## Background
Builders of collaborative robots buy joint gears ready to bolt between motor and arm. We make drive components and want our own family of eight strain wave gear units: three hollow-shaft hat units, two ultra-flat units and three cup units. Our works stamp, cast, mould, forge, mill, turn, cut gears, harden and grind round. Suppliers cover plastics, bearings, coatings, fasteners and seals. Our finest gear cutter is module 0.3.

## Goals
We need 10,000 of each a year, at an average works cost of €150. Each line gives rated/peak output torque and bearing tilting moment (N m), top input speed (rpm), screws/circle on the fixed side and on the output, and room (diameter × length, mm).

- Hat 20: 52/107; 187; 6500; 12×M3/84; 16×M3/62; 100×60
- Hat 32: 178/433; 580; 4800; 12×M5/132; 16×M5/100; 160×75
- Hat 40: 345/738; 849; 4000; 12×M6/158; 16×M6/122; 190×90
- Flat 14: 5.4/19; 37; 8500; 8×M3/64; 8×M3/43; 80×20
- Flat 17: 16/37; 62; 7300; 12×M3/74; 12×M3/52; 90×21
- Cup 14: 10/36; 41; 8500; 6×M4/65; 6×M4/23; 85×42
- Cup 17: 31/70; 64; 7300; 8×M4/71; 6×M5/27; 90×46
- Cup 32: 178/433; 313; 4800; 12×M6/125; 8×M10/55; 155×70

Ratio: at least 50:1, and 90:1 in sizes 32 and 40. Transmission error: within 1 arc minute. Life: 10,000 hours.

## Constraints
- Hats: a clear cable bore of 19, 32 and 40 mm. The shaft must hold itself lengthwise, and grease must stay out of the motor.
- Flats: the motor's hub takes four M3 screws on 18 and 21 mm. Cups: keyed motor shafts of 6, 8 and 14 mm. These motors hold the input lengthwise.
- Greased, indoors, in any attitude.
- For showrooms, each unit needs a stand that shows its output face. The whole set weighs under 18 kg.

The designer's answer:

### Eight units from five gear sets

A strain wave gear asks two opposite things of one sleeve. The flexspline must bend oval twice per input turn, and it must carry the full output torque. A thin wall suits the first and a thick wall the second, so I settle the teeth and walls before anything else.

With two teeth of difference, the ratio is half a tooth count. A ratio of 100:1 in size 14, with a 36 mm pitch diameter, needs 36/200 = module 0.18, and our cutters stop at 0.3. The brief accepts 50:1 there, so sizes 14, 17 and 20 get 120, 144 and 170 teeth of module 0.3. Sizes 32 and 40 get 200 teeth of module 0.4 and 0.5. The price is a deeper wave in the small frames. The lift is 0.27 mm on an 18 mm radius (1.5%), against 0.38 mm on 40 mm (under 1%). Their walls must be thinner: 0.15 mm on the flats, 0.2 and 0.3 mm on the small cups, and 0.25 mm on Hat 20. The large units have 0.4 to 0.5 mm.

Torque is worst where the section is smallest in radius. On a cup that is the diaphragm just outside its boss. Cup 32 sees 433,000/(2π × 28² × 0.45) = 195 MPa of shear at peak. On a hat the diaphragm runs outward, so the barrel governs: Hat 32 has 433,000/(2π × 39² × 0.4) = 113 MPa. Tempered 42CrMo4 yields in shear at about 0.58 × 650 = 377 MPa, so it takes both statically. Fatigue is the real limit. I estimate 190 to 262 MPa of reversed bending, where this steel should bear about 330 unpeened. Peak torque and thrust come on top and use up nearly all the rest, so every flexspline is to be shot-peened, which the model doesn't call for yet. Its margin must be proved on test.

The barrel bends as a cone, so straight teeth would bear only at one end. I taper the flexspline's teeth against that cone.

The cost aim settles the family's structure. Flat 14 and Cup 14 share one gear set and one flexible bearing size. So do the two 17s, and Hat 32 with Cup 32. Five flexible bearings then serve eight units.

### One row of rollers, in our own rings

The output bearing must take tilting in very little height. Two angular-contact rows would do it, but a second row like Flat 14's needs another 5.7 mm. That makes the unit 23 mm long, where 20 is allowed. One row of crossed rollers takes load both ways. A bought crossed-roller bearing brings two more rings and their fits, so the cost aim decides here too: I cut the 90° races straight into our rings.

The hardest-worked roller is Cup 17's. Its load is 4 × 64/(0.02075 × 32 × sin 45°) = 545 N on 2.6 mm of flank. That is about 2,000 MPa of contact pressure, against the usual static limit of 4,000.

The rollers must get in. Hats and flats have one-piece rings and a radial filling hole, closed by a pinned plug that carries the race across it. On hats the plug sits in the inner ring and opens into the greased room. A flat's toothed ring is too thin for it, so there it sits in the outer ring, with an O-ring. A cup's output flange is already crowded with two circles of threads. Its outer race is split instead, close to the housing joint. The hidden lower half is pressed into the outer ring 0.02 mm tight. It stands 0.015 mm proud of its room, so the ring screws nip it.

A hat has a separate toothed ring screwed on top of its bearing. Doing that on Flat 14 with a 9 mm ring, as on Hat 20, would exceed 24 mm. So a flat's toothed ring is also its bearing's inner ring.

### A hollow shaft that holds itself

The hats' shafts need bearings of their own. Stacked behind the unit, Hat 20's pair would push the shaft's foot out by 16 mm, to 67.5 mm overall against 60. So a rear cover reaches up into the flexspline and holds two thin ball bearings there: 6806, 6809 or 6812. Thrust toward the motor goes from the shaft's shoulder through the upper bearing into a ledge. Thrust the other way goes through circlip, shim and lower bearing. The shim is picked for 0.02 to 0.05 mm of end play. Hat 40's thrust at peak is about 2 × 738/0.1 × 0.07 × tan 25° = 482 N, and one 6812 should take about 2,850.

In braking, that thrust pushes the diaphragm toward the cover. The web therefore starts 0.7 mm clear of it and falls away by another 0.5 or 1 mm toward the hub. The cover is 6061 aluminium, because three steel ones would add about 0.9 kg to the set. Retaining compound holds the outer bearing rings, so they can't creep in the warm aluminium. The cover's O-ring and the lower bearing's rubbing seals keep grease from the motor.

The shafts' bores are 21, 36 and 46 mm. On Hat 20 the 4.5 mm wall leaves 0.75 mm on each side of the motor's M3 threads, so I go no wider. The units hold no wiring; the robot's cables pass through the bore.

Flats get a plate cam and cups a keyed one, both in one piece. A sliding coupling in the cam would forgive a badly centred motor, but it adds pieces to every unit. The cost aim rules it out, and the motor's centring becomes the customer's job. I must still ask how true their motors run, and work out what the cams bear.

A cup's boss bolts sit on a small circle. On Cup 17, six M5 at 9 kN with friction of 0.15 grip 6 × 9,000 × 0.0095 × 0.15 = 77 N m, barely over the 70 N m peak. A diamond-coated shim under the output flange roughly trebles that.

### What the cutting asks of the shapes

At 10,000 a year, forged blanks pay for the flexsplines, the toothed rings and the hats' and flats' bearing rings. Gear steel is quenched and tempered before it is cut, so no quench of the whole piece distorts the teeth. Flexsplines are turned thin and hobbed, then must go out to be shot-peened with fine shot on both faces, so that the thin walls are stretched evenly. The ring teeth run out into open space at both ends, so a broach can pass. Races are 100Cr6, or 42CrMo4 in the flats' toothed rings, hardened and ground. Each one-piece V has a relief in its root for the wheel. We grind only round shapes, so the cams' ovals are finish-milled, measured and graded to match each gear pair. Centring spigots have 0.03 mm of play on the diameter. In size 14, 0.015 mm off centre is 0.015/18 rad = 2.9 arc minutes at one mesh, and a cup has three such fits in a row. The opposite mesh should cancel most of it; how much is to be worked out.

Rollers, flexible and shaft bearings, seals, shims, pins and screws are bought.

### Closing the units

On hats and flats the inner ring goes into the outer ring, then rollers, plug, pin, seal and flexspline. A hat's toothed ring is screwed down next. The greased wave generator goes in from the toothed end while it is turned. A hat is then turned over for its cover, lower bearing, shim and circlip. On a cup the rollers drop into the open half race and the outer ring is pressed over them. The flexspline is bolted on, the housing follows, and the wave generator goes in last. For service, it draws out by hand on flats and cups. On a hat the circlip comes off first, and the shaft is then pushed out of its two bearings, which makes that a bench job.

The stands are bought, bent from 3 mm clear acrylic with a 29° slope and a lip, in four widths from 82 to 180 mm.

### Against the brief

- **Torque:** to be tested. Static shear is low, but with peak torque and the whole thrust on the diaphragm I estimate up to 98% of the unpeened steel's fatigue limit. This is the weakest spot. A flexspline that cracks lets the arm drop on whoever works beside it, so all eight kinds need shot-peening, and before release they must show a safe margin in fatigue on test at peak torque. Peening adds a bought step and may warp the thinnest walls, which a trial must settle.
- **Tilting moment:** the rollers pass by the sum above. The hardened skins and joints are to be tested.
- **Speed:** to be tested. Hat 40's lower bearing is good for about 4,800 rpm against 4,000.
- **Ratio:** met, 60 to 73 on the 14s and 17s and 86 on Hat 20 against 50, and 100 or 101 on the large units against 90.
- **Room:** met. Hats are 90 × 51.5, 142 × 65.5 and 170 × 79 mm (allowed: 100 × 60, 160 × 75, 190 × 90). Flats are 70 × 17.5 and 80 × 18.8 with its dust cap (80 × 20, 90 × 21). Cups are 73 × 38, 79 × 41 and 138 × 62 (85 × 42, 90 × 46, 155 × 70).
- **Screw circles, motor fits and cable bores:** met. Circles, the flats' M3 threads on 18 and 21 mm and the keyed 6, 8 and 14 mm bores are as asked; cables get 21, 36 and 46 mm against 19, 32 and 40.
- **Shaft held lengthwise:** met on all hats; peak thrust is under a quarter of what each bearing should take.
- **Grease kept from the hats' motors:** sealed by design, to be tested in every attitude. The hats' toothed end stays open until the robot's output flange closes it, with an O-ring and a shaft seal. Flats rely on the robot to close both ends, and cups to close their input side.
- **Transmission error and life:** not shown. The error is to be measured against 1 arc minute. The bearings' life at rated torque must be worked out against 10,000 hours, then tested.
- **Stands:** met; the output face leans toward the viewer.
- **Set mass:** about 15.5 kg by estimate, under 18, to be weighed.
- **Works cost:** not costed, which must be done against the €150 average before release. Shared gear sets, races cut into our own rings and one-piece cams serve it.

design.py (build123d, millimetres) builds the pieces and their assembly, and ends with product, the parts list, where each made piece names the folder of its shop programs. Its other words: bodies: what moves as one, the first standing still; joins: how the copies of a body hold; joints: a tree, each at 0 in the pose drawn; couples: gears, screws, belts and cables; order: each copy with the way it comes from, and how far; show: about six seconds of the product at work; bends: pressed aside as the other moves; part_of: the larger machine; yearly: how many are made in a year; spec: the ratings, loads, sizes and flows of such a product. Part 1 of 2:

FILE: design.py
"""Eight strain wave gear units for the joints of collaborative robots, each on its display easel.

Three hat units with a hollow shaft, two ultra-flat units and three cup units. The pieces of a unit share its frame:
z along the axis, z = 0 under the outer ring (hats, flats) or under the flange (cups).
"""

from math import cos, degrees, radians, sin, sqrt, tan
from types import SimpleNamespace as Sizes

from build123d import *


# ---------------------------------------------------------------- sizes that all units share
FLANK = 25
TIP, RING_TIP, DEDENDUM = 0.5, 0.3, 1.25  # in modules from the pitch circle: the flexspline's tips, the ring's tips, the hob's depth
CREST = 0.85  # the teeth are tapered against the barrel's cone from the mouth to where it lifts them so many modules
HEEL = 0.1  # in modules, the tips at the teeth's inner end: they lift less there, and full ones would clash as they leave the mesh
BACKLASH, TIP_ROOM = 0.03, 0.2  # in modules; the mesh is set by matching each pair of gears with a cam from graded ones
RUN_OUT = 25  # slope from the toothed band down to the plain wall
BALL_PLAY = 0.02  # in a flexible bearing as it is sold; the fits on both its rings take up half of that play or more
RACE_GAP = 0.5  # from the rollers' pitch circle to each ring
ROLLER_PLAY = 0.0  # in the V: the rollers are picked from graded ones, to a light preload
FEED_ROOM = 0.4  # on each side of the roller that goes in last by a filling hole
ROLLER_SHORT = 0.4  # a roller's length is this much under its diameter
RELIEF_W, RELIEF_DEPTH = {4: 1, 5: 1, 7.5: 1.5, 8: 1.5, 9: 2}, 0.2  # by roller: the groove in a V's root, where the grinding wheel runs out
SEAL_SINK = 0.3  # a lip seal lies this far under the face
SLIP, SNUG = 0.03, 0.01  # on the diameter: off a spigot; off the flexspline's bore round the flexible bearing
EDGE, FINE, SLIGHT = 0.5, 0.3, 0.2  # chamfers
END_THREAD, END_DEPTH = 3, 5  # threads for the robot's motor in shafts and plate cams

PITCH = {2: 0.4, 2.5: 0.45, 3: 0.5, 4: 0.7, 5: 0.8, 6: 1.0, 8: 1.25, 10: 1.5}  # ISO 261
CORE = {2: 1.6, 2.5: 2.05, 3: 2.5, 4: 3.3, 5: 4.2, 6: 5.0, 8: 6.8, 10: 8.5}  # tap drills
CLEAR = {2: 2.4, 2.5: 2.9, 3: 3.4, 4: 4.5, 5: 5.5, 6: 6.6, 8: 9.0}  # ISO 273, medium
SUNK_KEY = {2: 1.3}  # ISO 10642
HEAD = {2.5: (4.5, 2), 3: (5.5, 2.5), 4: (7, 3), 5: (8.5, 4), 8: (13, 6)}  # ISO 4762: diameter, key
GLAND = {0.8: (1.1, 0.6), 1: (1.5, 0.75), 1.5: (2, 1.15)}  # width and depth of the groove for an O-ring's cord


def gear_set(m, teeth, lift, bore, lead, cam_d, press, width, ball, corner, balls=23):
    """One frame size. Flexspline: module, teeth, lift over the balls in modules, bore and its lead-in. Flexible bearing: bore, fit, width, ball, corner radius and number of balls."""
    r, section = m * teeth / 2, (bore - cam_d) / 2
    return Sizes(
        module=m, teeth=teeth, ring_teeth=teeth + 2, pitch_r=r, lift=lift * m, bore_r=bore / 2, seat_r=(bore - SNUG) / 2, lead=lead,
        tip_r=r + TIP * m, heel_r=r + HEEL * m, ring_tip_r=r + RING_TIP * m,
        wave=lift * m + BALL_PLAY - (press + SNUG) / 2,  # the cam's: the bearing's play takes from the lift, and its two fits add to it
        cam_r=cam_d / 2, press=press, width=width, ball=ball, balls=balls, corner=corner, ball_r=(bore + cam_d) / 4, land=(section - ball) / 2 + ball / 12)


# The two smallest have fewer balls, which leaves room for the cage's fingers between them
GEAR_14 = gear_set(m=0.3, teeth=120, lift=0.9, bore=34.5, lead=0.1, cam_d=25, press=0.01, width=6, ball=3.5, corner=0.3, balls=21)
GEAR_17 = gear_set(m=0.3, teeth=144, lift=0.9, bore=41.7, lead=0.1, cam_d=30, press=0.01, width=6.5, ball=4.5, corner=0.3, balls=21)
GEAR_20 = gear_set(m=0.3, teeth=170, lift=0.9, bore=49.3, lead=0.1, cam_d=36, press=0.01, width=8, ball=5, corner=0.4)
GEAR_32 = gear_set(m=0.4, teeth=200, lift=0.95, bore=77.6, lead=0.2, cam_d=58, press=0.02, width=12, ball=7.5, corner=0.6)
GEAR_40 = gear_set(m=0.5, teeth=200, lift=0.95, bore=97, lead=0.2, cam_d=72, press=0.02, width=15, ball=9.5, corner=0.8)


def race(pitch_d, z, roller, count, skin):
    """A crossed roller race: a square standing on its corner, which reaches so far from its middle."""
    # A full complement, with no spacers: the rollers have some room round the race, but no further one goes in
    # skin is the depth to which the raceways are induction hardened before they are ground
    return Sizes(r=pitch_d / 2, z=z, roller=roller, count=count, inner_r=pitch_d / 2 - RACE_GAP, outer_r=pitch_d / 2 + RACE_GAP,
                 reach=(roller + ROLLER_PLAY) / sqrt(2), relief=RELIEF_W[roller], skin=skin)


def circle(d, count, size, start=0.0, **more):
    """A bolt circle for screws of that size, with its first hole at the angle start."""
    return Sizes(r=d / 2, count=count, size=size, start=start, **more)


def ring_seat(middle_d, cord):
    """An O-ring as it lies, and its groove. It is bought in the next stock bore below, and stretched by about 1% at most."""
    bore = round(middle_d - cord, 1)
    return Sizes(r=middle_d / 2, bore=int(bore) if bore > 10 else bore, cord=cord, width=GLAND[cord][0], depth=GLAND[cord][1])


def shaft_support(bearing, d, width, hub_d, web, boss_d, ring, dish):
    """A hat's rear cover. Its two ISO 15 ball bearings: number, outer diameter and width. Then its hub, web, boss and O-ring."""
    # The web falls by dish from the spigot to the hub, clear of the diaphragm as the wave generator's thrust bends it
    return Sizes(bearing=bearing, r=d / 2, width=width, hub_r=hub_d / 2, web=web, boss_r=boss_d / 2, ring=ring, dish=dish)


def clip_seat(thick, groove_d, groove_w, back, lug, hole, gap):
    """A DIN 471 circlip and its groove."""
    return Sizes(thick=thick, r=groove_d / 2, groove_w=groove_w, back=back, lug=lug, hole=hole, gap=gap)


# ---------------------------------------------------------------- hat units
# wall is the thickness of the flexspline's barrel and diaphragm, bend the radius between them, brim_d where the diaphragm ends
# The outer ring's skirt comes down over a pilot of pilot_d on the brim, and centres the flexspline on the bearing
# The shaft runs in two ball bearings in a rear cover, whose hub reaches up into the flexspline's barrel
# The toothed end has no cover: the robot's output flange shuts it, with an O-ring in the face groove and a seal on the upper journal
HAT_20 = Sizes(
    name="Hat 20", gear=GEAR_20, d=90, height=16, brim=2.3, brim_d=74, pilot_d=88.4, inner_top=17, spline_d=70, top=26, band=11, wall=0.25, bend=1, spigot_d=55, spigot=2.5,
    race=race(70.5, 7, 5, 44, skin=1.0), seal_d=78, seal_w=4, brim_ring=ring_seat(76, 1), spline_cord=0.8, face_groove=(54.6, 1.0, 0.6),
    mounts=circle(84, 12, 3), brim_screws=circle(84, 4, 3, 15, length=8),
    outputs=circle(62, 16, 3, 11.25, depth=5.5), spline_screws=circle(62, 4, 2.5, length=10, sink_d=5),
    plug_d=7.5, plug_at=45, pin_r=29.5, pin_d=2, pin=12, plug_way=-1,
    cover=shaft_support(6806, 42, 7, hub_d=47, web=3.3, boss_d=78, ring=ring_seat(75.6, 0.8), dish=0.5), clip=clip_seat(1.5, 28.6, 1.6, back=3.5, lug=5, hole=2, gap=4.2),
    shaft_d=30, shaft_bore=21, shaft_foot=-11, shaft_top=40.5, collar=3, rated=52, peak=107, tilt=187, rpm=6500, grams=890)
HAT_32 = Sizes(
    name="Hat 32", gear=GEAR_32, d=142, height=23, brim=2.8, brim_d=116, pilot_d=139.6, inner_top=24, spline_d=110, top=37.5, band=16.5, wall=0.4, bend=1.5, spigot_d=87, spigot=3,
    race=race(111, 9.5, 7.5, 46, skin=1.1), seal_d=122, seal_w=5.5, brim_ring=ring_seat(119.5, 1.5), spline_cord=1.5, face_groove=(89, 1.5, 0.75),
    mounts=circle(132, 12, 5), brim_screws=circle(132, 4, 4, 15, length=10),
    outputs=circle(100, 16, 5, 11.25, depth=8), spline_screws=circle(100, 4, 4, length=16, sink_d=7.5),
    plug_d=11, plug_at=45, pin_r=46.8, pin_d=3, pin=18, plug_way=-1,
    cover=shaft_support(6809, 58, 7, hub_d=66, web=4.5, boss_d=124, ring=ring_seat(119.5, 1.5), dish=1), clip=clip_seat(1.75, 42.5, 1.85, back=4.7, lug=6.7, hole=2.5, gap=5.6),
    shaft_d=45, shaft_bore=36, shaft_foot=-14.5, shaft_top=51, collar=4, rated=178, peak=433, tilt=580, rpm=4800, grams=3100)
HAT_40 = Sizes(
    name="Hat 40", gear=GEAR_40, d=170, height=29, brim=2.8, brim_d=144, pilot_d=167, inner_top=30, spline_d=135, top=46.5, band=20, wall=0.5, bend=2, spigot_d=108, spigot=3.5,
    race=race(133, 12, 9, 46, skin=1.3), seal_d=146, seal_w=6.5, brim_ring=ring_seat(145.5, 1.5), spline_cord=1.5, face_groove=(109, 1.5, 0.75),
    mounts=circle(158, 12, 6), brim_screws=circle(158, 4, 4, 15, length=12),
    outputs=circle(122, 16, 6, 11.25, depth=9), spline_screws=circle(122, 4, 5, length=20, sink_d=9),
    plug_d=13, plug_at=45, pin_r=57, pin_d=3, pin=22, plug_way=-1,
    cover=shaft_support(6812, 78, 10, hub_d=88, web=4.5, boss_d=150, ring=ring_seat(146, 1), dish=1), clip=clip_seat(2, 57, 2.15, back=5.8, lug=7.4, hole=2.5, gap=6.3),
    shaft_d=60, shaft_bore=46, shaft_foot=-13, shaft_top=66, collar=5, rated=345, peak=738, tilt=849, rpm=4000, grams=5400)

# ---------------------------------------------------------------- ultra-flat units: the circular spline is the bearing's inner ring
# Their short barrels warp the diaphragm most, so it is thin and wide
FLAT_14 = Sizes(
    name="Flat 14", gear=GEAR_14, d=70, height=13.5, brim=2, brim_d=55, pilot_d=68.4, top=15.5, band=6.5, wall=0.15, bend=0.8, spigot_d=38.5,
    race=race(49, 5, 4, 38, skin=0.6), seal_d=58, seal_w=3.5, brim_ring=ring_seat(57.5, 1),
    mounts=circle(64, 8, 3), brim_screws=circle(64, 4, 2, 22.5, length=6), outputs=circle(43, 8, 3, depth=5),
    plug_d=6, plug_at=67.5, pin_r=32, pin_d=2, pin=10, plug_way=1,
    cam_bore=11, cam_threads=circle(18, 4, END_THREAD, 45), rated=5.4, peak=19, tilt=37, rpm=8500, grams=330)
FLAT_17 = Sizes(
    name="Flat 17", gear=GEAR_17, d=80, height=14.5, brim=2, brim_d=65, pilot_d=78.4, top=16.5, band=7, wall=0.15, bend=0.8, spigot_d=46,
    race=race(59, 5.5, 4, 46, skin=0.6), seal_d=68, seal_w=3.5, brim_ring=ring_seat(67.5, 1),
    mounts=circle(74, 12, 3), brim_screws=circle(74, 4, 2, 15, length=6), outputs=circle(52, 12, 3, depth=5),
    plug_d=6, plug_at=75, pin_r=37, pin_d=2, pin=10, plug_way=1,
    cam_bore=12, cam_threads=circle(21, 4, END_THREAD, 45), rated=16, peak=37, tilt=62, rpm=7300, grams=420)
CAP_D, CAP_WALL, CAP_STEM, CAP_GRIP = 34, 0.8, 4, 0.1  # the pale cap over Flat 17's cam

# ---------------------------------------------------------------- cup units
CUP_14 = Sizes(
    name="Cup 14", gear=GEAR_14, d=73, flange=7, pilot_d=40, foot=-4, drum_d=56, seam=18, shoulder=30.5, rim_d=42.5, top=34,
    mouth=-2, band=8, wall=0.2, bend=0.6, room_d=38.5, boss_d=23, boss=2.4, boss_top=21, spigot_d=44.5, spigot=3, spigot_cord=1,
    race=race(36.2, 25.5, 4, 28, skin=0.8), output_d=31, face_d=29, seal_d=39, seal_w=3, output_bore=11, clamp=2.5,
    mounts=circle(65, 6, 4), mount_threads=circle(65, 6, 4, 30), ring_screws=circle(50, 8, 3, length=18),
    outputs=circle(23, 6, 4, depth=8), boss_screws=circle(17, 6, 4, 30, length=12),
    hub_d=14, hub_bore=6, key=(2, 1), rated=10, peak=36, tilt=41, rpm=8500, grams=520)
CUP_17 = Sizes(
    name="Cup 17", gear=GEAR_17, d=79, flange=8, pilot_d=48, foot=-4, drum_d=63, seam=21, shoulder=33, rim_d=49.5, top=37,
    mouth=-2, band=9, wall=0.3, bend=0.8, room_d=46, boss_d=27, boss=3, boss_top=23.5, spigot_d=51, spigot=3, spigot_cord=1,
    race=race(41.5, 28.5, 4, 32, skin=0.9), output_d=38, face_d=35, seal_d=46, seal_w=3, output_bore=10, clamp=2.5,
    mounts=circle(71, 8, 4), mount_threads=circle(71, 8, 4, 22.5), ring_screws=circle(57, 10, 3, 18, length=18),
    outputs=circle(27, 6, 5, depth=9), boss_screws=circle(19, 6, 5, 30, length=12),
    hub_d=18, hub_bore=8, key=(2, 1), rated=31, peak=70, tilt=64, rpm=7300, grams=680)
CUP_32 = Sizes(
    name="Cup 32", gear=GEAR_32, d=138, flange=12, pilot_d=90, foot=-5, drum_d=113, seam=35, shoulder=52, rim_d=97, top=57,
    mouth=-3, band=16.5, wall=0.45, bend=2, room_d=86, boss_d=54, boss=2.7, boss_top=34, spigot_d=97, spigot=3.5, spigot_cord=1.5,
    race=race(82.5, 44.5, 8, 32, skin=1.1), output_d=76, face_d=70, seal_d=92, seal_w=4.5, output_bore=26, clamp=4,
    mounts=circle(125, 12, 6), mount_threads=circle(125, 12, 6, 15), ring_screws=circle(105, 16, 4, length=25),
    outputs=circle(55, 8, 10, depth=14), boss_screws=circle(40, 8, 8, 22.5, length=20),
    hub_d=26, hub_bore=14, key=(5, 2.3), rated=178, peak=433, tilt=313, rpm=4800, grams=3200)

HATS, FLATS, CUPS = (HAT_20, HAT_32, HAT_40), (FLAT_14, FLAT_17), (CUP_14, CUP_17, CUP_32)
INNER_FOOT = 1.0  # an inner ring stands this far off the flexspline's diaphragm
SKIRT, SKIRT_GAP = 1.2, 0.1  # an outer ring's skirt, and the seam under it, which stays open so that the brim seats by its screws
BRIM_RELIEF = 0.5  # an outer ring slopes this far away from the diaphragm
ROOT_FILLET = 1.0  # where a diaphragm meets its brim or boss
NOTCH_W, NOTCH_DEPTH, NOTCH_AT = 3, 1, 45  # two driving notches across the upper end of a hat's shaft
ABUTMENT, ABUTMENT_GAP = 1.5, 1  # shoulder, ledge and shim cover one ring of a shaft bearing by so much; the shoulder keeps it so far from the cam's collar
LOWER_BEARING_Z, CLIP_SHIM = -1, 1  # the lower shaft bearing's outer face; the shim under it is picked from graded ones, for 0.02 to 0.05 of end play
COVER_FLANGE, COVER_ROOM = 1.2, 0.7  # a rear cover's flange, which the screws clamp to the brim; its web stands so far off the diaphragm at the spigot
BOND = 0.02  # play of a shaft bearing in its H7 seat, which retaining compound fills
CLIP_ROOM = 1  # a rear cover's mouth is so much wider a side than its seats, for the spread circlip
UNDERCUT_W = 1  # the grinding wheel's run-out at a shaft's shoulder
FACE_STEP = 0.5  # a cup's output face stands this far over the land of its seal
RACE_PRESS, NIP = 0.02, 0.015  # a race ring is so much tight in its outer ring, and so much higher than the room over the housing's spigot
CAM_SINK = 0.5  # the wave generator's face lies this far inside the flexspline's mouth
CAM_SHOULDER, CAM_LEDGE = 1.5, 1.2  # the collar that the flexible bearing is pressed against: thickness, and height over the cam's long axis
CLAMP_PILOT = 3  # a clamp ring's spigot reaches this far into the output flange
SHIM = 0.2
PLUG_PLAY, PLUG_SINK = 0.01, 0.1  # off a plug's diameter; its back lies this far under its ring's face
PLUG_RING, PLUG_RING_Z = ring_seat(5.5, 1), 4.4  # a flat unit's plug opens to the outside, so it has an O-ring between race and pin
SUNK_HEAD, SINK_ROOM = 2.24, 0.12  # ISO 10642: the head in diameters, and how much wider its countersink is

# The barrel bends as a cone about its diaphragm: the lift falls by cone for each mm from the mouth
for unit in HATS + FLATS + CUPS:
    gear, balls = unit.gear, CAM_SINK + unit.gear.width / 2
    cone = gear.lift / ((unit.boss_top - unit.boss - unit.mouth if unit in CUPS else unit.top) - balls)
    mouth_lift, crest_lift = gear.lift + cone * balls, CREST * gear.module
    crest, run_out = (mouth_lift - crest_lift) / cone, (gear.heel_r - gear.seat_r - unit.wall) / tan(radians(RUN_OUT))
    unit.gear = Sizes(
        **vars(gear), barrel_r=gear.seat_r + unit.wall, crest=crest, run_out=run_out, ring_root_r=gear.tip_r + mouth_lift + TIP_ROOM * gear.module,
        # From the mouth, and how far out the teeth are shifted there: so their flanks bear all along the band
        taper=[(0, gear.lift - mouth_lift), (crest, gear.lift - crest_lift), (unit.band + run_out, 0)])

# ---------------------------------------------------------------- easels
SLOPE, ACRYLIC, CORNER_Z = 29, 3, 14  # the lip meets the slope CORNER_Z over the table
SMALL_EASEL, MIDDLE_EASEL, LARGE_EASEL, GRAND_EASEL = (71, 82, 10), (114, 130, 14), (152, 172, 14), (172, 180, 14)  # from the lip back to the leg; width; the lip's height
ON_Z0 = (Align.CENTER, Align.CENTER, Align.MIN)


# ---------------------------------------------------------------- sketches and features that many pieces use
def half_section(corners):
    """The face to revolve, through corners (r, z). A third number chamfers that corner, or rounds it if it is negative."""
    with BuildSketch() as section:
        with BuildLine():
            Polyline(*[c[:2] for c in corners], close=True)
        make_face()
        for r, z, size in (c for c in corners if len(c) == 3):
            corner = section.vertices().sort_by_distance((r, z, 0))[0]
            if size > 0:
                chamfer(corner, size)
            else:
                fillet(corner, -size)
    return Plane.XZ * section.sketch


def vee(race, way):
    """Corners of a raceway from below to above, cut outward (way = 1) or inward (-1), with the relief in its root."""
    mouth, root = race.r + way * RACE_GAP, race.r + way * race.reach
    lower = [(mouth, -(race.reach - RACE_GAP)), (root - way * race.relief / 2, -race.relief / 2), (root + way * RELIEF_DEPTH, -race.relief / 2)]
    return [(r, race.z + z) for r, z in lower] + [(r, race.z - z) for r, z in reversed(lower)]


def half_vee(race, side):
    """Mouth and root of the upper (side = 1) or lower (-1) flank of a split outer raceway."""
    return (race.outer_r, race.z + side * (race.reach - RACE_GAP)), (race.r + race.reach, race.z)


def tooth_outline(count, inner_r, outer_r, middle_r, thick):
    """Corners of a ring of teeth that point outward and are so thick at middle_r; the first lies on +x."""
    corners = []
    for k in range(count):
        for side, r in ((-1, inner_r), (-1, outer_r), (1, outer_r), (1, inner_r)):
            angle = radians(360 * k / count) + side * (thick / 2 - (r - middle_r) * tan(radians(FLANK))) / r
            corners.append((r * cos(angle), r * sin(angle)))
    return corners


def ring_gaps(g):
    """The hole in a circular spline: its gaps are the flexspline's teeth as the cam lifts them over the balls."""
    return tooth_outline(g.ring_teeth, g.ring_tip_r - g.module / 10, g.ring_root_r, g.pitch_r + g.lift, g.module * (radians(90) + BACKLASH))


def toothed_face(corners, z):
    with BuildSketch(Plane.XY.offset(z)) as face:
        Polygon(*corners, align=None)
    return face.sketch


def oval(g, r, z, bore_r=0.0):
    """The cam's curve about the mean radius r: long on x by the wave's height, short on y. With bore_r it is a ring."""
    with BuildSketch(Plane.XY.offset(z)) as face:
        Ellipse(r + g.wave, r - g.wave)
        if bore_r:
            Ellipse(bore_r + g.wave, bore_r - g.wave, mode=Mode.SUBTRACT)
    return face.sketch


def angles(c):
    return [c.start + 360 * k / c.count for k in range(c.count)]


def spots(c):
    return [(c.r * cos(radians(a)), c.r * sin(radians(a))) for a in angles(c)]


def on(c, z, way=1):
    """The places of a bolt circle on a face at z that looks up (way = 1) or down (-1)."""
    return [Location((x, y, z), (0 if way > 0 else 180, 0, 0)) for x, y in spots(c)]


def drilled_depth(size, depth):
    return depth + 3 * PITCH[size]


def tapped(size, depth):
    """A blind tapped hole, down from z = 0: the thread at its major diameter, and the tap drill's hole beyond."""
    core, floor = CORE[size] / 2, -drilled_depth(size, depth)
    with BuildPart() as hole:
        revolve(half_section([(0, 0), (size / 2, 0), (size / 2, -depth), (core, -depth), (core, floor), (0, floor - core * tan(radians(20)))]), Axis.Z)
    return hole.part


def thread_depth(screws, grip):
    """How deep the thread is tapped for screws that pass through so much metal."""
    return screws.length - grip + 2 * PITCH[screws.size]


def brim_grip(u):
    """What the brim screws pass through."""
    return u.brim + (COVER_FLANGE if u in HATS else 0)


def sink_d(screws):
    return SUNK_HEAD * screws.size + SINK_ROOM


def polar(r, angle, z):
    return Vector(r * cos(radians(angle)), r * sin(radians(angle)), z)


def filling_plane(u):
    """Square to the filling hole, in the middle of the race; its normal points out through the ring that has the hole."""
    return Plane(polar(u.race.r, u.plug_at, u.race.z), z_dir=polar(u.plug_way, u.plug_at, 0))


def pin_foot(u):
    return INNER_FOOT if u.plug_way < 0 else 0


def filling_hole(u):
    """The hole that the rollers go in by, and the spring pin's hole across it."""
    with BuildPart() as hole:
        with BuildSketch(filling_plane(u)):
            Circle(u.plug_d / 2)
        extrude(amount=u.plug_d * 2)
        with BuildSketch(filling_plane(u)):
            Circle(u.plug_d / 2)
        extrude(amount=-1)
        with Locations(polar(u.pin_r, u.plug_at, pin_foot(u))):
            Cylinder(u.pin_d / 2, u.pin + 1, align=ON_Z0)
        if u in FLATS:  # lead-in for the plug's O-ring
            with Locations(filling_plane(u).offset(u.d / 2 - u.race.r - EDGE)):
                Cone(u.plug_d / 2, u.plug_d / 2 + EDGE, EDGE, align=ON_Z0)
    return hole.part


def from_mouth(u, depth):
    """The height that lies so far in from the flexspline's mouth."""
    return u.mouth + depth if u in CUPS else u.top - depth


def band_corners(u):
    """The flexspline's outline from the plain wall over the tips and round the mouth, which has a lead-in for the ring and one for the bearing."""
    g = u.gear
    corners = [(g.barrel_r, u.band + g.run_out), (g.heel_r, u.band), (g.tip_r, g.crest), (g.tip_r, 0, FINE), (g.seat_r + g.lead, 0), (g.seat_r, CAM_SINK)]
    return [(r, from_mouth(u, depth), *size) for r, depth, *size in corners]


def tooth_gaps(u):
    """What the hob takes out of a flexspline as it follows the taper; a tooth lies on +x."""
    g = u.gear
    outline = [(g.pitch_r + h * g.module, side * g.module * (radians(45) + h * tan(radians(FLANK)))) for side, h in ((-1, -DEDENDUM), (-1, 1), (1, 1), (1, -DEDENDUM))]
    with BuildPart() as gap:
        for (near, shift), (far, next_shift) in zip(g.taper, g.taper[1:]):
            run = Vector(next_shift - shift, 0, from_mouth(u, far) - from_mouth(u, near))
            extrude(toothed_face([(r + shift, y) for r, y in outline], from_mouth(u, near)), run.length, dir=run.normalized())
    return [Rot(0, 0, 360 * (k + 0.5) / g.teeth) * gap.part for k in range(g.teeth)]


def bearing_span(u):
    """Lower and upper face of the flexible bearing."""
    low = u.mouth + CAM_SINK if u in CUPS else u.top - CAM_SINK - u.gear.width
    return low, low + u.gear.width


# ---------------------------------------------------------------- pieces of the hat and flat units
def outer_ring_section(u):
    bore, seat = u.race.outer_r, u.height - u.seal_w - SEAL_SINK
    return [(bore, BRIM_RELIEF), (u.brim_d / 2, 0), (u.pilot_d / 2, 0), (u.pilot_d / 2, -SKIRT, FINE), (u.d / 2, -SKIRT, SLIGHT), (u.d / 2, u.height, EDGE),
            (u.seal_d / 2, u.height, FINE), (u.seal_d / 2, seat, -EDGE), (bore, seat), *reversed(vee(u.race, 1))]


def outer_ring(u):
    with BuildPart() as ring:
        revolve(half_section(outer_ring_section(u)), Axis.Z)
        with Locations(*on(u.mounts, u.height)):
            Hole(CLEAR[u.mounts.size] / 2)
        with Locations(*on(u.brim_screws, 0, -1)):
            add(tapped(u.brim_screws.size, thread_depth(u.brim_screws, brim_grip(u))), mode=Mode.SUBTRACT)
        with BuildSketch():  # O-ring groove against the brim
            Circle(u.brim_ring.r + u.brim_ring.width / 2)
            Circle(u.brim_ring.r - u.brim_ring.width / 2, mode=Mode.SUBTRACT)
        extrude(amount=u.brim_ring.depth, mode=Mode.SUBTRACT)
        if u.plug_way > 0:  # a flat unit's spline ring is too thin for the plug, so it sits here
            add(filling_hole(u), mode=Mode.SUBTRACT)
    return ring.part


def spline_seat(u):
    """The O-ring between inner ring and circular spline lies in a step round the spigot."""
    return ring_seat(u.spigot_d + u.spline_cord, u.spline_cord)


def spline_grip(u):
    """The circular spline's thickness under the heads of its screws."""
    return u.top - u.inner_top - u.spline_screws.size - FINE


def inner_ring_section(u):
    bore, outside, seat = u.spigot_d / 2, u.race.inner_r, spline_seat(u)
    return [(bore, INNER_FOOT, FINE), (outside, INNER_FOOT, FINE), *vee(u.race, -1), (outside, u.inner_top, EDGE),
            (bore + seat.width, u.inner_top), (bore + seat.width, u.inner_top - seat.depth), (bore, u.inner_top - seat.depth)]


def inner_ring(u):
    with BuildPart() as ring:
        revolve(half_section(inner_ring_section(u)), Axis.Z)
        with Locations(*on(u.outputs, u.inner_top)):
            add(tapped(u.outputs.size, u.outputs.depth), mode=Mode.SUBTRACT)
        with Locations(*on(u.spline_screws, u.inner_top)):
            add(tapped(u.spline_screws.size, thread_depth(u.spline_screws, spline_grip(u))), mode=Mode.SUBTRACT)
        add(filling_hole(u), mode=Mode.SUBTRACT)
    return ring.part


def circular_spline_section(u):
    bore, spigot, foot = u.gear.ring_tip_r, (u.spigot_d - SLIP) / 2, u.inner_top - u.spigot
    return [(bore, foot, EDGE), (spigot, foot, FINE), (spigot, u.inner_top), (u.spline_d / 2, u.inner_top, EDGE), (u.spline_d / 2, u.top, EDGE), (bore, u.top, FINE)]


def circular_spline(u):
    groove_d, groove_w, groove_depth = u.face_groove
    with BuildPart() as spline:
        revolve(half_section(circular_spline_section(u)), Axis.Z)
        with Locations(*on(u.outputs, u.top)):
            Hole(CLEAR[u.outputs.size] / 2)
        with Locations(*on(u.spline_screws, u.top)):
            CounterBoreHole(CLEAR[u.spline_screws.size] / 2, u.spline_screws.sink_d / 2, u.spline_screws.size + FINE)
        with BuildSketch(Plane.XY.offset(u.top)):  # groove for the robot's O-ring
            Circle((groove_d + groove_w) / 2)
            Circle((groove_d - groove_w) / 2, mode=Mode.SUBTRACT)
        extrude(amount=-groove_depth, mode=Mode.SUBTRACT)
        extrude(toothed_face(ring_gaps(u.gear), 0), u.top, mode=Mode.SUBTRACT)
    return spline.part


def spline_ring_section(u):
    bore, room, outside, step = u.gear.ring_tip_r, u.spigot_d / 2, u.race.inner_r, u.top - u.band
    return [(room, INNER_FOOT, FINE), (outside, INNER_FOOT, FINE), *vee(u.race, -1), (outside, u.top, EDGE), (bore, u.top, FINE), (bore, step, EDGE), (room, step)]


def spline_ring(u):
    with BuildPart() as ring:
        revolve(half_section(spline_ring_section(u)), Axis.Z)
        with Locations(*on(u.outputs, u.top)):
            add(tapped(u.outputs.size, u.outputs.depth), mode=Mode.SUBTRACT)
        extrude(toothed_face(ring_gaps(u.gear), 0), u.top, mode=Mode.SUBTRACT)
    return ring.part


def hat_flexspline_section(u):
    g, pilot, seam = u.gear, (u.pilot_d - SLIP) / 2, -SKIRT - SKIRT_GAP
    return [(u.brim_d / 2, -u.brim, FINE), (u.d / 2, -u.brim, SLIGHT), (u.d / 2, seam, SLIGHT), (pilot, seam), (pilot, 0, FINE), (g.barrel_r, 0, -u.bend),
            *band_corners(u), (g.seat_r, -u.wall, -u.bend - u.wall), (u.brim_d / 2, -u.wall, -ROOT_FILLET)]


def hat_flexspline(u):
    """Drawn round, as it is made; fitted, the wave generator bends it oval and into mesh"""
    with BuildPart() as flexspline:
        revolve(half_section(hat_flexspline_section(u)), Axis.Z)
        with Locations(*on(u.mounts, 0)):
            Hole(CLEAR[u.mounts.size] / 2)
        with Locations(*on(u.brim_screws, -u.brim, -1)):  # these only hold the unit together until the robot's screws clamp the brim
            if u in FLATS:
                CounterSinkHole(CLEAR[u.brim_screws.size] / 2, sink_d(u.brim_screws) / 2, counter_sink_angle=90)
            else:
                Hole(CLEAR[u.brim_screws.size] / 2)
        add(tooth_gaps(u), mode=Mode.SUBTRACT)
    return flexspline.part


def plug_span(u):
    """A plug's two ends, from the middle of the race outward through its ring: both lie a little under the ring's faces."""
    near = RACE_GAP + (EDGE if u.plug_way < 0 else 0.1)
    return near, (u.race.r - u.spigot_d / 2 if u.plug_way < 0 else u.d / 2 - u.race.r - SLIGHT) - PLUG_SINK


def plug_section(u):
    (near, far), r = plug_span(u), (u.plug_d - PLUG_PLAY) / 2
    return [(0, near), (r, near), (r, far, FINE), (0, far)]


def plug_vee(u):
    """The ring's own raceway as the plug sees it: across the ring, and out from the middle of the race."""
    return [(z - u.race.z, u.plug_way * (r - u.race.r)) for r, z in vee(u.race, u.plug_way)]


def plug_groove(u):
    """Floor radius and the two walls of a flat unit's O-ring groove."""
    return u.plug_d / 2 - PLUG_RING.depth, PLUG_RING_Z - PLUG_RING.width / 2, PLUG_RING_Z + PLUG_RING.width / 2


def plug(u):
    """It closes the filling hole and carries the raceway across it. Its axis is z, with z = 0 in the middle of the race."""
    # Its V is ground flush with the ring's, on a setting pin; once the race is full, the rollers give it its depth and angle, and the spring pin goes in
    with BuildPart() as body:
        revolve(half_section(plug_section(u)), Axis.Z)
        revolve(half_section(plug_vee(u)), Axis((0, 0, -u.plug_way * u.race.r), (1, 0, 0)), mode=Mode.SUBTRACT)
        with Locations(Plane.YZ * Pos(0, abs(u.pin_r - u.race.r))):
            Hole(u.pin_d / 2)
        if u in FLATS:
            floor, low, high = plug_groove(u)
            revolve(half_section([(floor, low), (u.plug_d, low), (u.plug_d, high), (floor, high)]), Axis.Z, mode=Mode.SUBTRACT)
    return body.part


def shoulder_r(g):
    return g.cam_r + g.wave + CAM_LEDGE


def lead_in(g):
    """The blank's chamfer, which stays on the oval's lobes and starts inside the round bearing's bore."""
    return g.wave + 2 * FINE


def end_threads(u):
    return circle((u.shaft_d + u.shaft_bore) / 2, 4, END_THREAD, 45)


def cross_hole_z(u):
    return u.shaft_foot + 5


def shaft_shoulder_z(u):
    return bearing_span(u)[0] - CAM_SHOULDER - ABUTMENT_GAP


def clip_z(u):
    """The circlip's outer face, which bears on its groove's wall."""
    return LOWER_BEARING_Z - CLIP_SHIM - u.clip.thick


def shaft_grooves(u):
    """Floor radius and the two walls of the circlip's groove, and of the undercut at the shoulder."""
    return (u.clip.r, clip_z(u), clip_z(u) + u.clip.groove_w), (u.shaft_d / 2 - RELIEF_DEPTH, shaft_shoulder_z(u) - UNDERCUT_W, shaft_shoulder_z(u))


def cam_shaft_section(u):
    """As turned: the cam is still round."""
    g, (low, high), r, bore = u.gear, bearing_span(u), u.shaft_d / 2, u.shaft_bore / 2
    cam, collar, shoulder = g.cam_r + g.wave + FINE, r + 1, shaft_shoulder_z(u)
    return [(bore, u.shaft_foot, EDGE), (r, u.shaft_foot, EDGE), (r, shoulder), (r + ABUTMENT, shoulder, SLIGHT), (r + ABUTMENT, low - CAM_SHOULDER),
            (shoulder_r(g), low - CAM_SHOULDER, FINE), (shoulder_r(g), low),
            (cam, low), (cam, high, lead_in(g)), (collar, high), (collar, high + u.collar, FINE), (r, high + u.collar), (r, u.shaft_top, FINE), (bore, u.shaft_top, FINE)]


def cam_stock(u):
    """What the mill takes off the round blank to leave the oval."""
    # Nothing runs on the cam, and the shop grinds no ovals: it is finish-milled in tempered steel, then measured and graded
    g, (low, high) = u.gear, bearing_span(u)
    with BuildPart() as stock:
        with Locations((0, 0, low)):
            Cylinder(g.bore_r, high - low, align=ON_Z0)
        extrude(oval(g, g.cam_r + g.press / 2, low), high - low, mode=Mode.SUBTRACT)
    return stock.part


def cam_shaft(u):
    with BuildPart() as shaft:
        revolve(half_section(cam_shaft_section(u)), Axis.Z)
        add(cam_stock(u), mode=Mode.SUBTRACT)
        for floor, low, high in shaft_grooves(u):
            revolve(half_section([(floor, low), (u.shaft_d, low), (u.shaft_d, high), (floor, high)]), Axis.Z, mode=Mode.SUBTRACT)
        with BuildSketch(Plane.XY.offset(u.shaft_top)):
            Rectangle(u.shaft_d + 2, NOTCH_W, rotation=NOTCH_AT)
        extrude(amount=-NOTCH_DEPTH, mode=Mode.SUBTRACT)
        with Locations(*on(end_threads(u), u.shaft_foot, -1)):
            add(tapped(END_THREAD, END_DEPTH), mode=Mode.SUBTRACT)
        with Locations(Plane.YZ * Pos(0, cross_hole_z(u))):  # threads for the two set screws that the robot holds its motor's shaft by
            Hole(END_THREAD / 2)
    return shaft.part


def rear_cover_section(u):
    c, top, floor = u.cover, shaft_shoulder_z(u), -u.wall - COVER_ROOM
    foot, rim, spigot, ledge, mouth = floor - c.web, u.d / 2 - SLIGHT, (u.brim_d - SLIP) / 2, c.r - ABUTMENT, c.r + CLIP_ROOM
    seat, upper, lower = c.r + BOND / 2, top - c.width, LOWER_BEARING_Z + c.width
    return [(mouth, foot, FINE), (c.boss_r, foot, FINE), (c.boss_r, -brim_grip(u)), (rim, -brim_grip(u), FINE), (rim, -u.brim, SLIGHT), (spigot, -u.brim),
            (spigot, floor, FINE), (c.hub_r, floor - c.dish, -ROOT_FILLET), (c.hub_r, top, FINE), (seat, top, EDGE), (seat, upper), (ledge, upper, SLIGHT),
            (ledge, lower, SLIGHT), (seat, lower), (seat, LOWER_BEARING_Z), (mouth, LOWER_BEARING_Z - CLIP_ROOM)]


def rear_cover(u):
    """Its spigot centres it in the brim; the ledge between its two H7 seats holds the shaft's bearings both ways"""
    with BuildPart() as cover:
        revolve(half_section(rear_cover_section(u)), Axis.Z)
        for holes in (u.mounts, u.brim_screws):
            with Locations(*on(holes, -u.brim)):
                Hole(CLEAR[holes.size] / 2)
        with BuildSketch(Plane.XY.offset(-u.brim)):  # O-ring groove against the brim
            Circle(u.cover.ring.r + u.cover.ring.width / 2)
            Circle(u.cover.ring.r - u.cover.ring.width / 2, mode=Mode.SUBTRACT)
        extrude(amount=-u.cover.ring.depth, mode=Mode.SUBTRACT)
    return cover.part


def plate_cam_section(u):
    g, (low, high), bore = u.gear, bearing_span(u), u.cam_bore / 2
    cam, foot = g.cam_r + g.wave + FINE, low - CAM_SHOULDER
    return [(bore, foot, FINE), (shoulder_r(g), foot, FINE), (shoulder_r(g), low), (cam, low), (cam, high, lead_in(g)), (bore, high, FINE)]


def plate_cam(u):
    with BuildPart() as cam:
        revolve(half_section(plate_cam_section(u)), Axis.Z)
        add(cam_stock(u), mode=Mode.SUBTRACT)
        with Locations(*on(u.cam_threads, u.top)):
            Hole(END_THREAD / 2)
    return cam.part


# ---------------------------------------------------------------- pieces of the cup units
def spigot_seat(u):
    """The O-ring's groove round the housing's spigot, and its height."""
    return ring_seat(u.spigot_d - 2 * GLAND[u.spigot_cord][1] + u.spigot_cord, u.spigot_cord), u.seam + (u.spigot - FINE) / 2


def housing_section(u):
    g, spigot, top, (seat, z) = u.gear, (u.spigot_d - SLIP) / 2, u.seam + u.spigot, spigot_seat(u)
    floor, low, high, step = u.spigot_d / 2 - seat.depth, z - seat.width / 2, z + seat.width / 2, u.mouth + u.band
    return [(g.ring_tip_r, u.foot, FINE), (u.pilot_d / 2, u.foot, FINE), (u.pilot_d / 2, 0), (u.d / 2, 0, EDGE), (u.d / 2, u.flange, EDGE),
            (u.drum_d / 2, u.flange), (u.drum_d / 2, u.seam, FINE), (spigot, u.seam), (spigot, low), (floor, low), (floor, high), (spigot, high),
            (spigot, top, FINE), (u.room_d / 2, top, FINE), (u.room_d / 2, step), (g.ring_tip_r, step, EDGE)]


def housing(u):
    with BuildPart() as body:
        revolve(half_section(housing_section(u)), Axis.Z)
        with Locations(*on(u.mounts, u.flange)):
            Hole(CLEAR[u.mounts.size] / 2)
        with Locations(*on(u.mount_threads, u.flange)):
            Hole(u.mount_threads.size / 2)
        with Locations(*on(u.ring_screws, u.seam)):
            add(tapped(u.ring_screws.size, thread_depth(u.ring_screws, u.shoulder - u.seam)), mode=Mode.SUBTRACT)
        extrude(toothed_face(ring_gaps(u.gear), u.foot), u.seam, mode=Mode.SUBTRACT)
    return body.part


def cup_ring_section(u):
    seat, rim_top, (mouth, root) = u.top - SEAL_SINK * 2 - u.seal_w, u.top - SEAL_SINK, half_vee(u.race, 1)
    return [(u.spigot_d / 2, u.seam, EDGE), (u.drum_d / 2, u.seam, FINE), (u.drum_d / 2, u.shoulder, FINE), (u.rim_d / 2, u.shoulder, -EDGE),
            (u.rim_d / 2, rim_top, FINE), (u.seal_d / 2, rim_top, FINE), (u.seal_d / 2, seat, -EDGE), (u.race.outer_r, seat), mouth, root, (u.spigot_d / 2, u.race.z, -EDGE)]


def cup_ring(u):
    """The outer ring, with the upper half of the race. Its skirt hides the race ring and centres it on the housing."""
    with BuildPart() as ring:
        revolve(half_section(cup_ring_section(u)), Axis.Z)
        with Locations(*on(u.ring_screws, u.shoulder)):
            Hole(CLEAR[u.ring_screws.size] / 2)
    return ring.part


def race_ring_section(u):
    foot, outside, (mouth, root) = u.seam + u.spigot - NIP, (u.spigot_d + RACE_PRESS) / 2, half_vee(u.race, -1)
    return [(u.race.outer_r, foot, FINE), (outside, foot, FINE), (outside, u.race.z, EDGE), root, mouth]


def race_ring(u):
    """The lower half of the split outer race: pressed in, it shuts the bearing, and the ring screws nip it on the spigot before the seam closes"""
    with BuildPart() as ring:
        revolve(half_section(race_ring_section(u)), Axis.Z)
    return ring.part


def output_flange_section(u):
    bore, outside, step = u.output_bore / 2, u.race.inner_r, u.top - SEAL_SINK * 3 - u.seal_w
    return [(bore, u.boss_top + SHIM, FINE), (outside, u.boss_top + SHIM, FINE), *vee(u.race, -1), (outside, step, FINE), (u.output_d / 2, step, -EDGE),
            (u.output_d / 2, u.top - FACE_STEP, FINE), (u.face_d / 2, u.top - FACE_STEP), (u.face_d / 2, u.top), (bore, u.top, EDGE)]


def output_flange(u):
    with BuildPart() as flange:
        revolve(half_section(output_flange_section(u)), Axis.Z)
        with Locations(*on(u.outputs, u.top)):
            add(tapped(u.outputs.size, u.outputs.depth), mode=Mode.SUBTRACT)
        with Locations(*on(u.boss_screws, u.top)):
            Hole(u.boss_screws.size / 2)
    return flange.part


def cup_flexspline_section(u):
    g, floor = u.gear, u.boss_top - u.boss
    return [(g.seat_r, floor, -u.bend), *reversed(band_corners(u)), (g.barrel_r, floor + u.wall, -u.bend - u.wall), (u.boss_d / 2, floor + u.wall, -ROOT_FILLET),
            (u.boss_d / 2, u.boss_top, FINE), (u.output_bore / 2, u.boss_top, FINE), (u.output_bore / 2, floor, FINE)]


def cup_flexspline(u):
    """Drawn round, as it is made; fitted, the wave generator bends it oval and into mesh"""
    with BuildPart() as flexspline:
        revolve(half_section(cup_flexspline_section(u)), Axis.Z)
        with Locations(*on(u.boss_screws, u.boss_top)):
            Hole(CLEAR[u.boss_screws.size] / 2)
        add(tooth_gaps(u), mode=Mode.SUBTRACT)
    return flexspline.part


def clamp_face(u):
    """Where the boss bolts' heads bear."""
    return u.boss_top - u.boss - u.clamp


def clamp_ring_section(u):
    spigot, rim, floor, top = (u.output_bore - SLIP) / 2, u.boss_d / 2 + EDGE, u.boss_top - u.boss, u.boss_top + CLAMP_PILOT
    return [(0, clamp_face(u)), (rim, clamp_face(u), FINE), (rim, floor, -EDGE), (spigot, floor), (spigot, top, FINE), (0, top)]


def clamp_ring(u):
    """Its spigot centres the flexspline's boss on the output flange, and shuts the bore against grease"""
    with BuildPart() as ring:
        revolve(half_section(clamp_ring_section(u)), Axis.Z)
        with Locations(*on(u.boss_screws, u.boss_top)):
            Hole(CLEAR[u.boss_screws.size] / 2)
    return ring.part


def keyed_cam_section(u):
    g, (low, high), bore = u.gear, bearing_span(u), u.hub_bore / 2
    cam, foot, top = g.cam_r + g.wave + FINE, u.foot + FINE, high + CAM_SHOULDER
    return [(bore, foot, FINE), (u.hub_d / 2, foot, FINE), (u.hub_d / 2, low), (cam, low, lead_in(g)), (cam, high), (shoulder_r(g), high),
            (shoulder_r(g), top, FINE), (bore, top, FINE)]


def keyed_cam(u):
    key_w, key_depth = u.key
    with BuildPart() as cam:
        revolve(half_section(keyed_cam_section(u)), Axis.Z)
        add(cam_stock(u), mode=Mode.SUBTRACT)
        with BuildSketch(Plane.XY.offset(u.foot)):  # DIN 6885 keyway for the motor's shaft, whose shoulder and end screw hold the cam lengthwise
            Rectangle(u.hub_bore / 2 + key_depth, key_w, align=(Align.MIN, Align.CENTER))
        extrude(amount=u.seam, mode=Mode.SUBTRACT)
    return cam.part


# ---------------------------------------------------------------- bought parts
def ball_places(g):
    return [((g.ball_r + g.wave) * cos(radians(a)), (g.ball_r - g.wave) * sin(radians(a)), 0) for a in angles(circle(0, g.balls, 0))]

def bearing_inner(g):
    """The flexible bearing's inner ring with its balls, oval as it sits on the cam; z = 0 is its middle."""
    with BuildPart() as ring:
        extrude(oval(g, g.cam_r + g.land, -g.width / 2, g.cam_r), g.width)
        with Locations(*ball_places(g)):
            Sphere(g.ball / 2)
    return ring.part


def bearing_outer(g):
    """Round, as it is sold: the balls bend it, and the flexspline with it."""
    with BuildPart() as ring:
        with BuildSketch(Plane.XZ):
            with Locations((g.bore_r - g.land / 2, 0)):
                RectangleRounded(g.land, g.width, g.corner)
            with Locations((g.ball_r, 0)):
                Circle(g.ball / 2 + BALL_PLAY, mode=Mode.SUBTRACT)
        revolve(axis=Axis.Z)
    return ring.part


def bearing_cage(g):
    """A snap cage: its back faces the flexspline's mouth, its fingers reach between the balls."""
    with BuildPart() as cage:
        extrude(oval(g, g.ball_r + g.ball / 3, -g.ball / 4, g.ball_r - g.ball / 3), g.ball / 4 + g.width / 2 - FINE)
        with Locations(*ball_places(g)):
            Sphere(g.ball / 2 + 0.05, mode=Mode.SUBTRACT)
    return cage.part


def shaft_bearing_wall(u):
    return 0.3 * (u.cover.r - u.shaft_d / 2)


def shaft_bearing_inner(u):
    """A shaft bearing stands on z = 0."""
    bore, land, w = u.shaft_d / 2, u.shaft_d / 2 + shaft_bearing_wall(u), u.cover.width
    with BuildPart() as ring:
        revolve(half_section([(bore, 0, FINE), (land, 0), (land, w), (bore, w, FINE)]), Axis.Z)
    return ring.part


def shaft_bearing_outer(u):
    """With its two seals, which lie under the faces; the balls between them are not drawn"""
    r, w, wall = u.cover.r, u.cover.width, shaft_bearing_wall(u)
    land, lip = r - wall, u.shaft_d / 2 + wall + BALL_PLAY
    with BuildPart() as ring:
        revolve(half_section([(land, 0), (r, 0, FINE), (r, w, FINE), (land, w), (land, w - SEAL_SINK), (lip, w - SEAL_SINK), (lip, SEAL_SINK), (land, SEAL_SINK)]), Axis.Z)
    return ring.part


def clip_shim(u):
    with BuildPart() as shim:
        with BuildSketch():
            Circle(u.shaft_d / 2 + ABUTMENT)
            Circle(u.shaft_d / 2 + 0.05, mode=Mode.SUBTRACT)
        extrude(amount=CLIP_SHIM)
    return shim.part


def circlip(c):
    """DIN 471, drawn sprung into its groove; it thins toward its lugs."""
    across = c.gap / 2 + c.hole
    down = sqrt((c.r + c.lug - c.hole) ** 2 - across ** 2)
    with BuildPart() as ring:
        with BuildSketch() as flat:
            with Locations((0, 0.2 * c.back)):
                Circle(c.r + 0.8 * c.back)
            with Locations((-across, -0.6 * c.r), (across, -0.6 * c.r)):
                Rectangle(2 * c.hole, c.r + c.lug, align=(Align.CENTER, Align.MAX))
            Circle(c.r + c.lug, mode=Mode.INTERSECT)
            Circle(c.r, mode=Mode.SUBTRACT)
            Rectangle(c.gap, c.r + 2 * c.lug, align=(Align.CENTER, Align.MAX), mode=Mode.SUBTRACT)
            fillet(flat.vertices(), 0.15 * c.back)
            with Locations((-across, -down), (across, -down)):
                Circle(c.hole / 2, mode=Mode.SUBTRACT)
        extrude(amount=c.thick)
    return ring.part


def roller(d):
    with BuildPart() as body:
        Cylinder(d / 2, d - ROLLER_SHORT)
        chamfer(body.edges().filter_by(GeomType.CIRCLE), 0.2)
    return body.part


def lip_seal(u):
    """The air side lies on z = 0, and the lip is drawn as it sits on its ring."""
    r = u.output_d / 2 if u in CUPS else u.race.inner_r
    h, w = u.seal_d / 2 - r, u.seal_w
    shape = [(0.94, 0), (1, 0.08), (1, 0.85), (0.88, 1), (0.76, 1), (0.72, 0.3), (0.36, 0.3), (0.3, 0.85), (0.18, 0.9), (0, 0.7), (0.14, 0.3), (0, 0.1), (0.1, 0)]
    with BuildPart() as seal:
        revolve(half_section([(r + a * h, -b * w) for a, b in shape]), Axis.Z)
    return seal.part


def dust_cap(u):
    """A flanged plug, which keeps dirt out of the cam until the motor goes on; z = 0 is the cam's face."""
    stem = (u.cam_bore + CAP_GRIP) / 2
    with BuildPart() as cap:
        revolve(half_section([(0, 0), (stem - CAP_WALL, 0), (stem - CAP_WALL, -CAP_STEM), (stem, -CAP_STEM, FINE), (stem, 0), (CAP_D / 2, 0), (CAP_D / 2, CAP_WALL, -FINE), (0, CAP_WALL)]), Axis.Z)
    return cap.part


def friction_shim(u):
    with BuildPart() as shim:
        with BuildSketch(Plane.XY.offset(u.boss_top)):
            Circle(u.boss_d / 2)
            Circle(u.output_bore / 2, mode=Mode.SUBTRACT)
            with Locations(*spots(u.boss_screws)):
                Circle(CLEAR[u.boss_screws.size] / 2, mode=Mode.SUBTRACT)
        extrude(amount=SHIM)
    return shim.part


def o_ring(seat):
    with BuildPart() as ring:
        Torus(seat.r, seat.cord / 2)
    return ring.part


def cap_screw(screws):
    size, length, (head_d, key) = screws.size, screws.length, HEAD[screws.size]
    with BuildPart() as screw:
        revolve(half_section([(0, -length), (size / 2, -length, size / 10), (size / 2, 0), (head_d / 2, 0), (head_d / 2, size, size / 10), (0, size)]), Axis.Z)
        with BuildSketch(Plane.XY.offset(size)):
            RegularPolygon(key / 2, 6, major_radius=False)
        extrude(amount=-0.55 * size, mode=Mode.SUBTRACT)
    return screw.part


def sunk_screw(screws):
    r, head_r, length = screws.size / 2, SUNK_HEAD * screws.size / 2, screws.length
    with BuildPart() as screw:
        revolve(half_section([(0, -length), (r, -length, r / 5), (r, r - head_r), (head_r, 0), (0, 0)]), Axis.Z)
        with BuildSketch():
            RegularPolygon(SUNK_KEY[screws.size] / 2, 6, major_radius=False)
        extrude(amount=-0.75 * r, mode=Mode.SUBTRACT)
    return screw.part


def spring_pin(u):
    """ISO 8752, drawn as it sits in its hole; the slot faces the race, in the line of the load."""
    r, wall, taper = u.pin_d / 2, 0.2 * u.pin_d, 0.1 * u.pin_d
    with BuildPart() as pin:
        revolve(half_section([(r - wall, 0), (r, 0, taper), (r, u.pin, taper), (r - wall, u.pin)]), Axis.Z)
        with Locations((-u.plug_way * r, 0, 0)):
            Box(u.pin_d, 0.12 * u.pin_d, u.pin, align=ON_Z0, mode=Mode.SUBTRACT)
    return pin.part


def easel(depth, width, lip_height):
    """Bent acrylic: back leg, slope, front foot and lip. x = 0 is where the lip meets the slope."""
    down, up = Vector(cos(radians(SLOPE)), -sin(radians(SLOPE))), Vector(sin(radians(SLOPE)), cos(radians(SLOPE)))
    top = lambda x: CORNER_Z - x * tan(radians(SLOPE))
    under = lambda x: top(x) - ACRYLIC / cos(radians(SLOPE))
    back, front, corner = -depth - ACRYLIC, ACRYLIC + 1, Vector(0, CORNER_Z)
    lip = [tuple(p)[:2] for p in (corner + down * ACRYLIC, corner + down * ACRYLIC + up * lip_height, corner + up * lip_height, corner)]
    outline = [(back, 0), (-depth, 0), (-depth, under(-depth), -0.5), (front - ACRYLIC, under(front - ACRYLIC)), (front - ACRYLIC, 0), (front, 0),
               (front, top(front)), *lip, (back, top(back), -ACRYLIC - 0.5)]
    with BuildPart() as stand:
        extrude(half_section(outline), width / 2, both=True)
    return stand.part


# ---------------------------------------------------------------- one function for each piece that is made
def make_hat_20_outer_ring():
    return outer_ring(HAT_20)


def make_hat_20_inner_ring():
    return inner_ring(HAT_20)


def make_hat_20_plug():
    return plug(HAT_20)


def make_hat_20_circular_spline():
    return circular_spline(HAT_20)


def make_hat_20_flexspline():
    return hat_flexspline(HAT_20)


def make_hat_20_cam_shaft():
    return cam_shaft(HAT_20)


def make_hat_20_rear_cover():
    return rear_cover(HAT_20)


def make_hat_32_outer_ring():
    return outer_ring(HAT_32)


def make_hat_32_inner_ring():
    return inner_ring(HAT_32)


def make_hat_32_plug():
    return plug(HAT_32)


def make_hat_32_circular_spline():
    return circular_spline(HAT_32)


def make_hat_32_flexspline():
    return hat_flexspline(HAT_32)


def make_hat_32_cam_shaft():
    return cam_shaft(HAT_32)


def make_hat_32_rear_cover():
    return rear_cover(HAT_32)


def make_hat_40_outer_ring():
    return outer_ring(HAT_40)


def make_hat_40_inner_ring():
    return inner_ring(HAT_40)


def make_hat_40_plug():
    return plug(HAT_40)


def make_hat_40_circular_spline():
    return circular_spline(HAT_40)


def make_hat_40_flexspline():
    return hat_flexspline(HAT_40)


def make_hat_40_cam_shaft():
    return cam_shaft(HAT_40)


def make_hat_40_rear_cover():
    return rear_cover(HAT_40)


def make_flat_14_outer_ring():
    return outer_ring(FLAT_14)


def make_flat_14_spline_ring():
    return spline_ring(FLAT_14)


def make_flat_14_plug():
    return plug(FLAT_14)


def make_flat_14_flexspline():
    return hat_flexspline(FLAT_14)


def make_flat_14_cam():
    return plate_cam(FLAT_14)


def make_flat_17_outer_ring():
    return outer_ring(FLAT_17)


def make_flat_17_spline_ring():
    return spline_ring(FLAT_17)


def make_flat_17_plug():
    return plug(FLAT_17)


def make_flat_17_flexspline():
    return hat_flexspline(FLAT_17)


def make_flat_17_cam():
    return plate_cam(FLAT_17)


def make_cup_14_housing():
    return housing(CUP_14)


def make_cup_14_outer_ring():
    return cup_ring(CUP_14)


def make_cup_14_race_ring():
    return race_ring(CUP_14)


def make_cup_14_output_flange():
    return output_flange(CUP_14)


def make_cup_14_flexspline():
    return cup_flexspline(CUP_14)


def make_cup_14_clamp_ring():
    return clamp_ring(CUP_14)


def make_cup_14_cam():
    return keyed_cam(CUP_14)


def make_cup_17_housing():
    return housing(CUP_17)


def make_cup_17_outer_ring():
    return cup_ring(CUP_17)


def make_cup_17_race_ring():
    return race_ring(CUP_17)


def make_cup_17_output_flange():
    return output_flange(CUP_17)


def make_cup_17_flexspline():
    return cup_flexspline(CUP_17)


def make_cup_17_clamp_ring():
    return clamp_ring(CUP_17)


def make_cup_17_cam():
    return keyed_cam(CUP_17)


def make_cup_32_housing():
    return housing(CUP_32)


def make_cup_32_outer_ring():
    return cup_ring(CUP_32)


def make_cup_32_race_ring():
    return race_ring(CUP_32)


def make_cup_32_output_flange():
    return output_flange(CUP_32)


def make_cup_32_flexspline():
    return cup_flexspline(CUP_32)


def make_cup_32_clamp_ring():
    return clamp_ring(CUP_32)


def make_cup_32_cam():
    return keyed_cam(CUP_32)


# ---------------------------------------------------------------- where all stands
def stand(u, size, x, y, aside, turn, output_teeth):
    """Stands a unit on its easel at x, y: its foot on the slope, its rim against the lip, its output turned by whole teeth."""
    foot = u.foot if u in CUPS else u.shaft_foot if u in HATS else -u.brim
    u.easel, u.easel_place = size, Pos(x, y, 0)
    u.place = Pos(x, y + aside, CORNER_Z) * Rot(0, SLOPE, 0) * Pos(-u.d / 2, 0, -foot) * Rot(0, 0, turn)
    u.output_turn = output_teeth * 360 / (u.gear.teeth if u in CUPS else u.gear.ring_teeth)
    u.output = u.place * Rot(0, 0, u.output_turn)


stand(FLAT_17, SMALL_EASEL, x=5, y=-497, aside=-2, turn=8, output_teeth=0)
stand(HAT_20, MIDDLE_EASEL, x=21, y=-267, aside=-2, turn=-42, output_teeth=0)
stand(HAT_32, LARGE_EASEL, x=37, y=11, aside=-3, turn=-92, output_teeth=-6)
stand(HAT_40, GRAND_EASEL, x=59, y=362, aside=0, turn=-83, output_teeth=0)
stand(FLAT_14, SMALL_EASEL, x=252, y=-490, aside=-2, turn=0, output_teeth=0)
stand(CUP_14, SMALL_EASEL, x=270, y=-261, aside=-10, turn=5, output_teeth=0)
stand(CUP_17, MIDDLE_EASEL, x=277, y=11, aside=-12, turn=15, output_teeth=11)
stand(CUP_32, LARGE_EASEL, x=291, y=367, aside=-8, turn=11, output_teeth=7)
UNITS = HATS + FLATS + CUPS


def filling_angle(u):
    """Where the first roller stands."""
    return 0 if u in CUPS else u.plug_at + (u.output_turn if u in HATS else 0)


def roller_angle(u, k):
    """From the first roller: the others are pushed together, away from a filling hole."""
    room = degrees(FEED_ROOM / u.race.r) if k and u not in CUPS else 0
    return room + (360 - 2 * room) * k / u.race.count


def rollers(u):
    """Each roller lies at 45 degrees, crossed to its neighbours."""
    return [u.place * Rot(0, 0, filling_angle(u) + roller_angle(u, k)) * Pos(u.race.r, 0, u.race.z) * Rot(0, 45 * (-1) ** k, 0) for k in range(u.race.count)]


def plug_place(u):
    return u.place * Rot(0, 0, filling_angle(u)) * Location(Plane((u.race.r, 0, u.race.z), x_dir=(0, 0, 1), z_dir=(u.plug_way, 0, 0)))


def plug_ring_place(u):
    return plug_place(u) * Pos(0, 0, PLUG_RING_Z)


def pin_place(u):
    return u.place * Rot(0, 0, filling_angle(u)) * Pos(u.pin_r, 0, pin_foot(u) + FINE)


def bearing_place(u):
    return u.place * Pos(0, 0, sum(bearing_span(u)) / 2) * Rot(180 if u in CUPS else 0, 0, 0)


def seal_place(u):
    return u.place * Pos(0, 0, u.top - 2 * SEAL_SINK if u in CUPS else u.height - SEAL_SINK)


def cap_place(u):
    return u.place * Pos(0, 0, bearing_span(u)[1])


def brim_ring_place(u):
    return u.place * Pos(0, 0, u.brim_ring.depth / 2)


def cover_ring_place(u):
    return u.place * Pos(0, 0, -u.brim - u.cover.ring.depth / 2)


def upper_bearing_place(u):
    return u.place * Pos(0, 0, shaft_shoulder_z(u) - u.cover.width)


def lower_bearing_place(u):
    return u.place * Pos(0, 0, LOWER_BEARING_Z)


def clip_shim_place(u):
    return u.place * Pos(0, 0, LOWER_BEARING_Z - CLIP_SHIM)


def clip_place(u):
    return u.place * Pos(0, 0, clip_z(u))


def spline_ring_place(u):
    return u.output * Pos(0, 0, u.inner_top - spline_seat(u).depth / 2)


def spigot_ring_place(u):
    return u.place * Pos(0, 0, spigot_seat(u)[1])


def brim_screws(u):
    return [u.place * p for p in on(u.brim_screws, -brim_grip(u) + (SINK_ROOM / 2 if u in FLATS else 0), -1)]


def spline_screws(u):
    return [u.output * p for p in on(u.spline_screws, u.inner_top + spline_grip(u))]


def ring_screws(u):
    return [u.place * p for p in on(u.ring_screws, u.shoulder)]


def boss_bolts(u):
    return [u.output * p for p in on(u.boss_screws, clamp_face(u), -1)]


def copies(places, piece):
    return [place * piece for place in places]


if __name__ == "__main__":
    assembly = Compound(children=[
        *copies(rollers(HAT_20), roller(HAT_20.race.roller)),  # Hat 20 roller
        HAT_20.place * make_hat_20_outer_ring(),  # Hat 20 outer ring-1
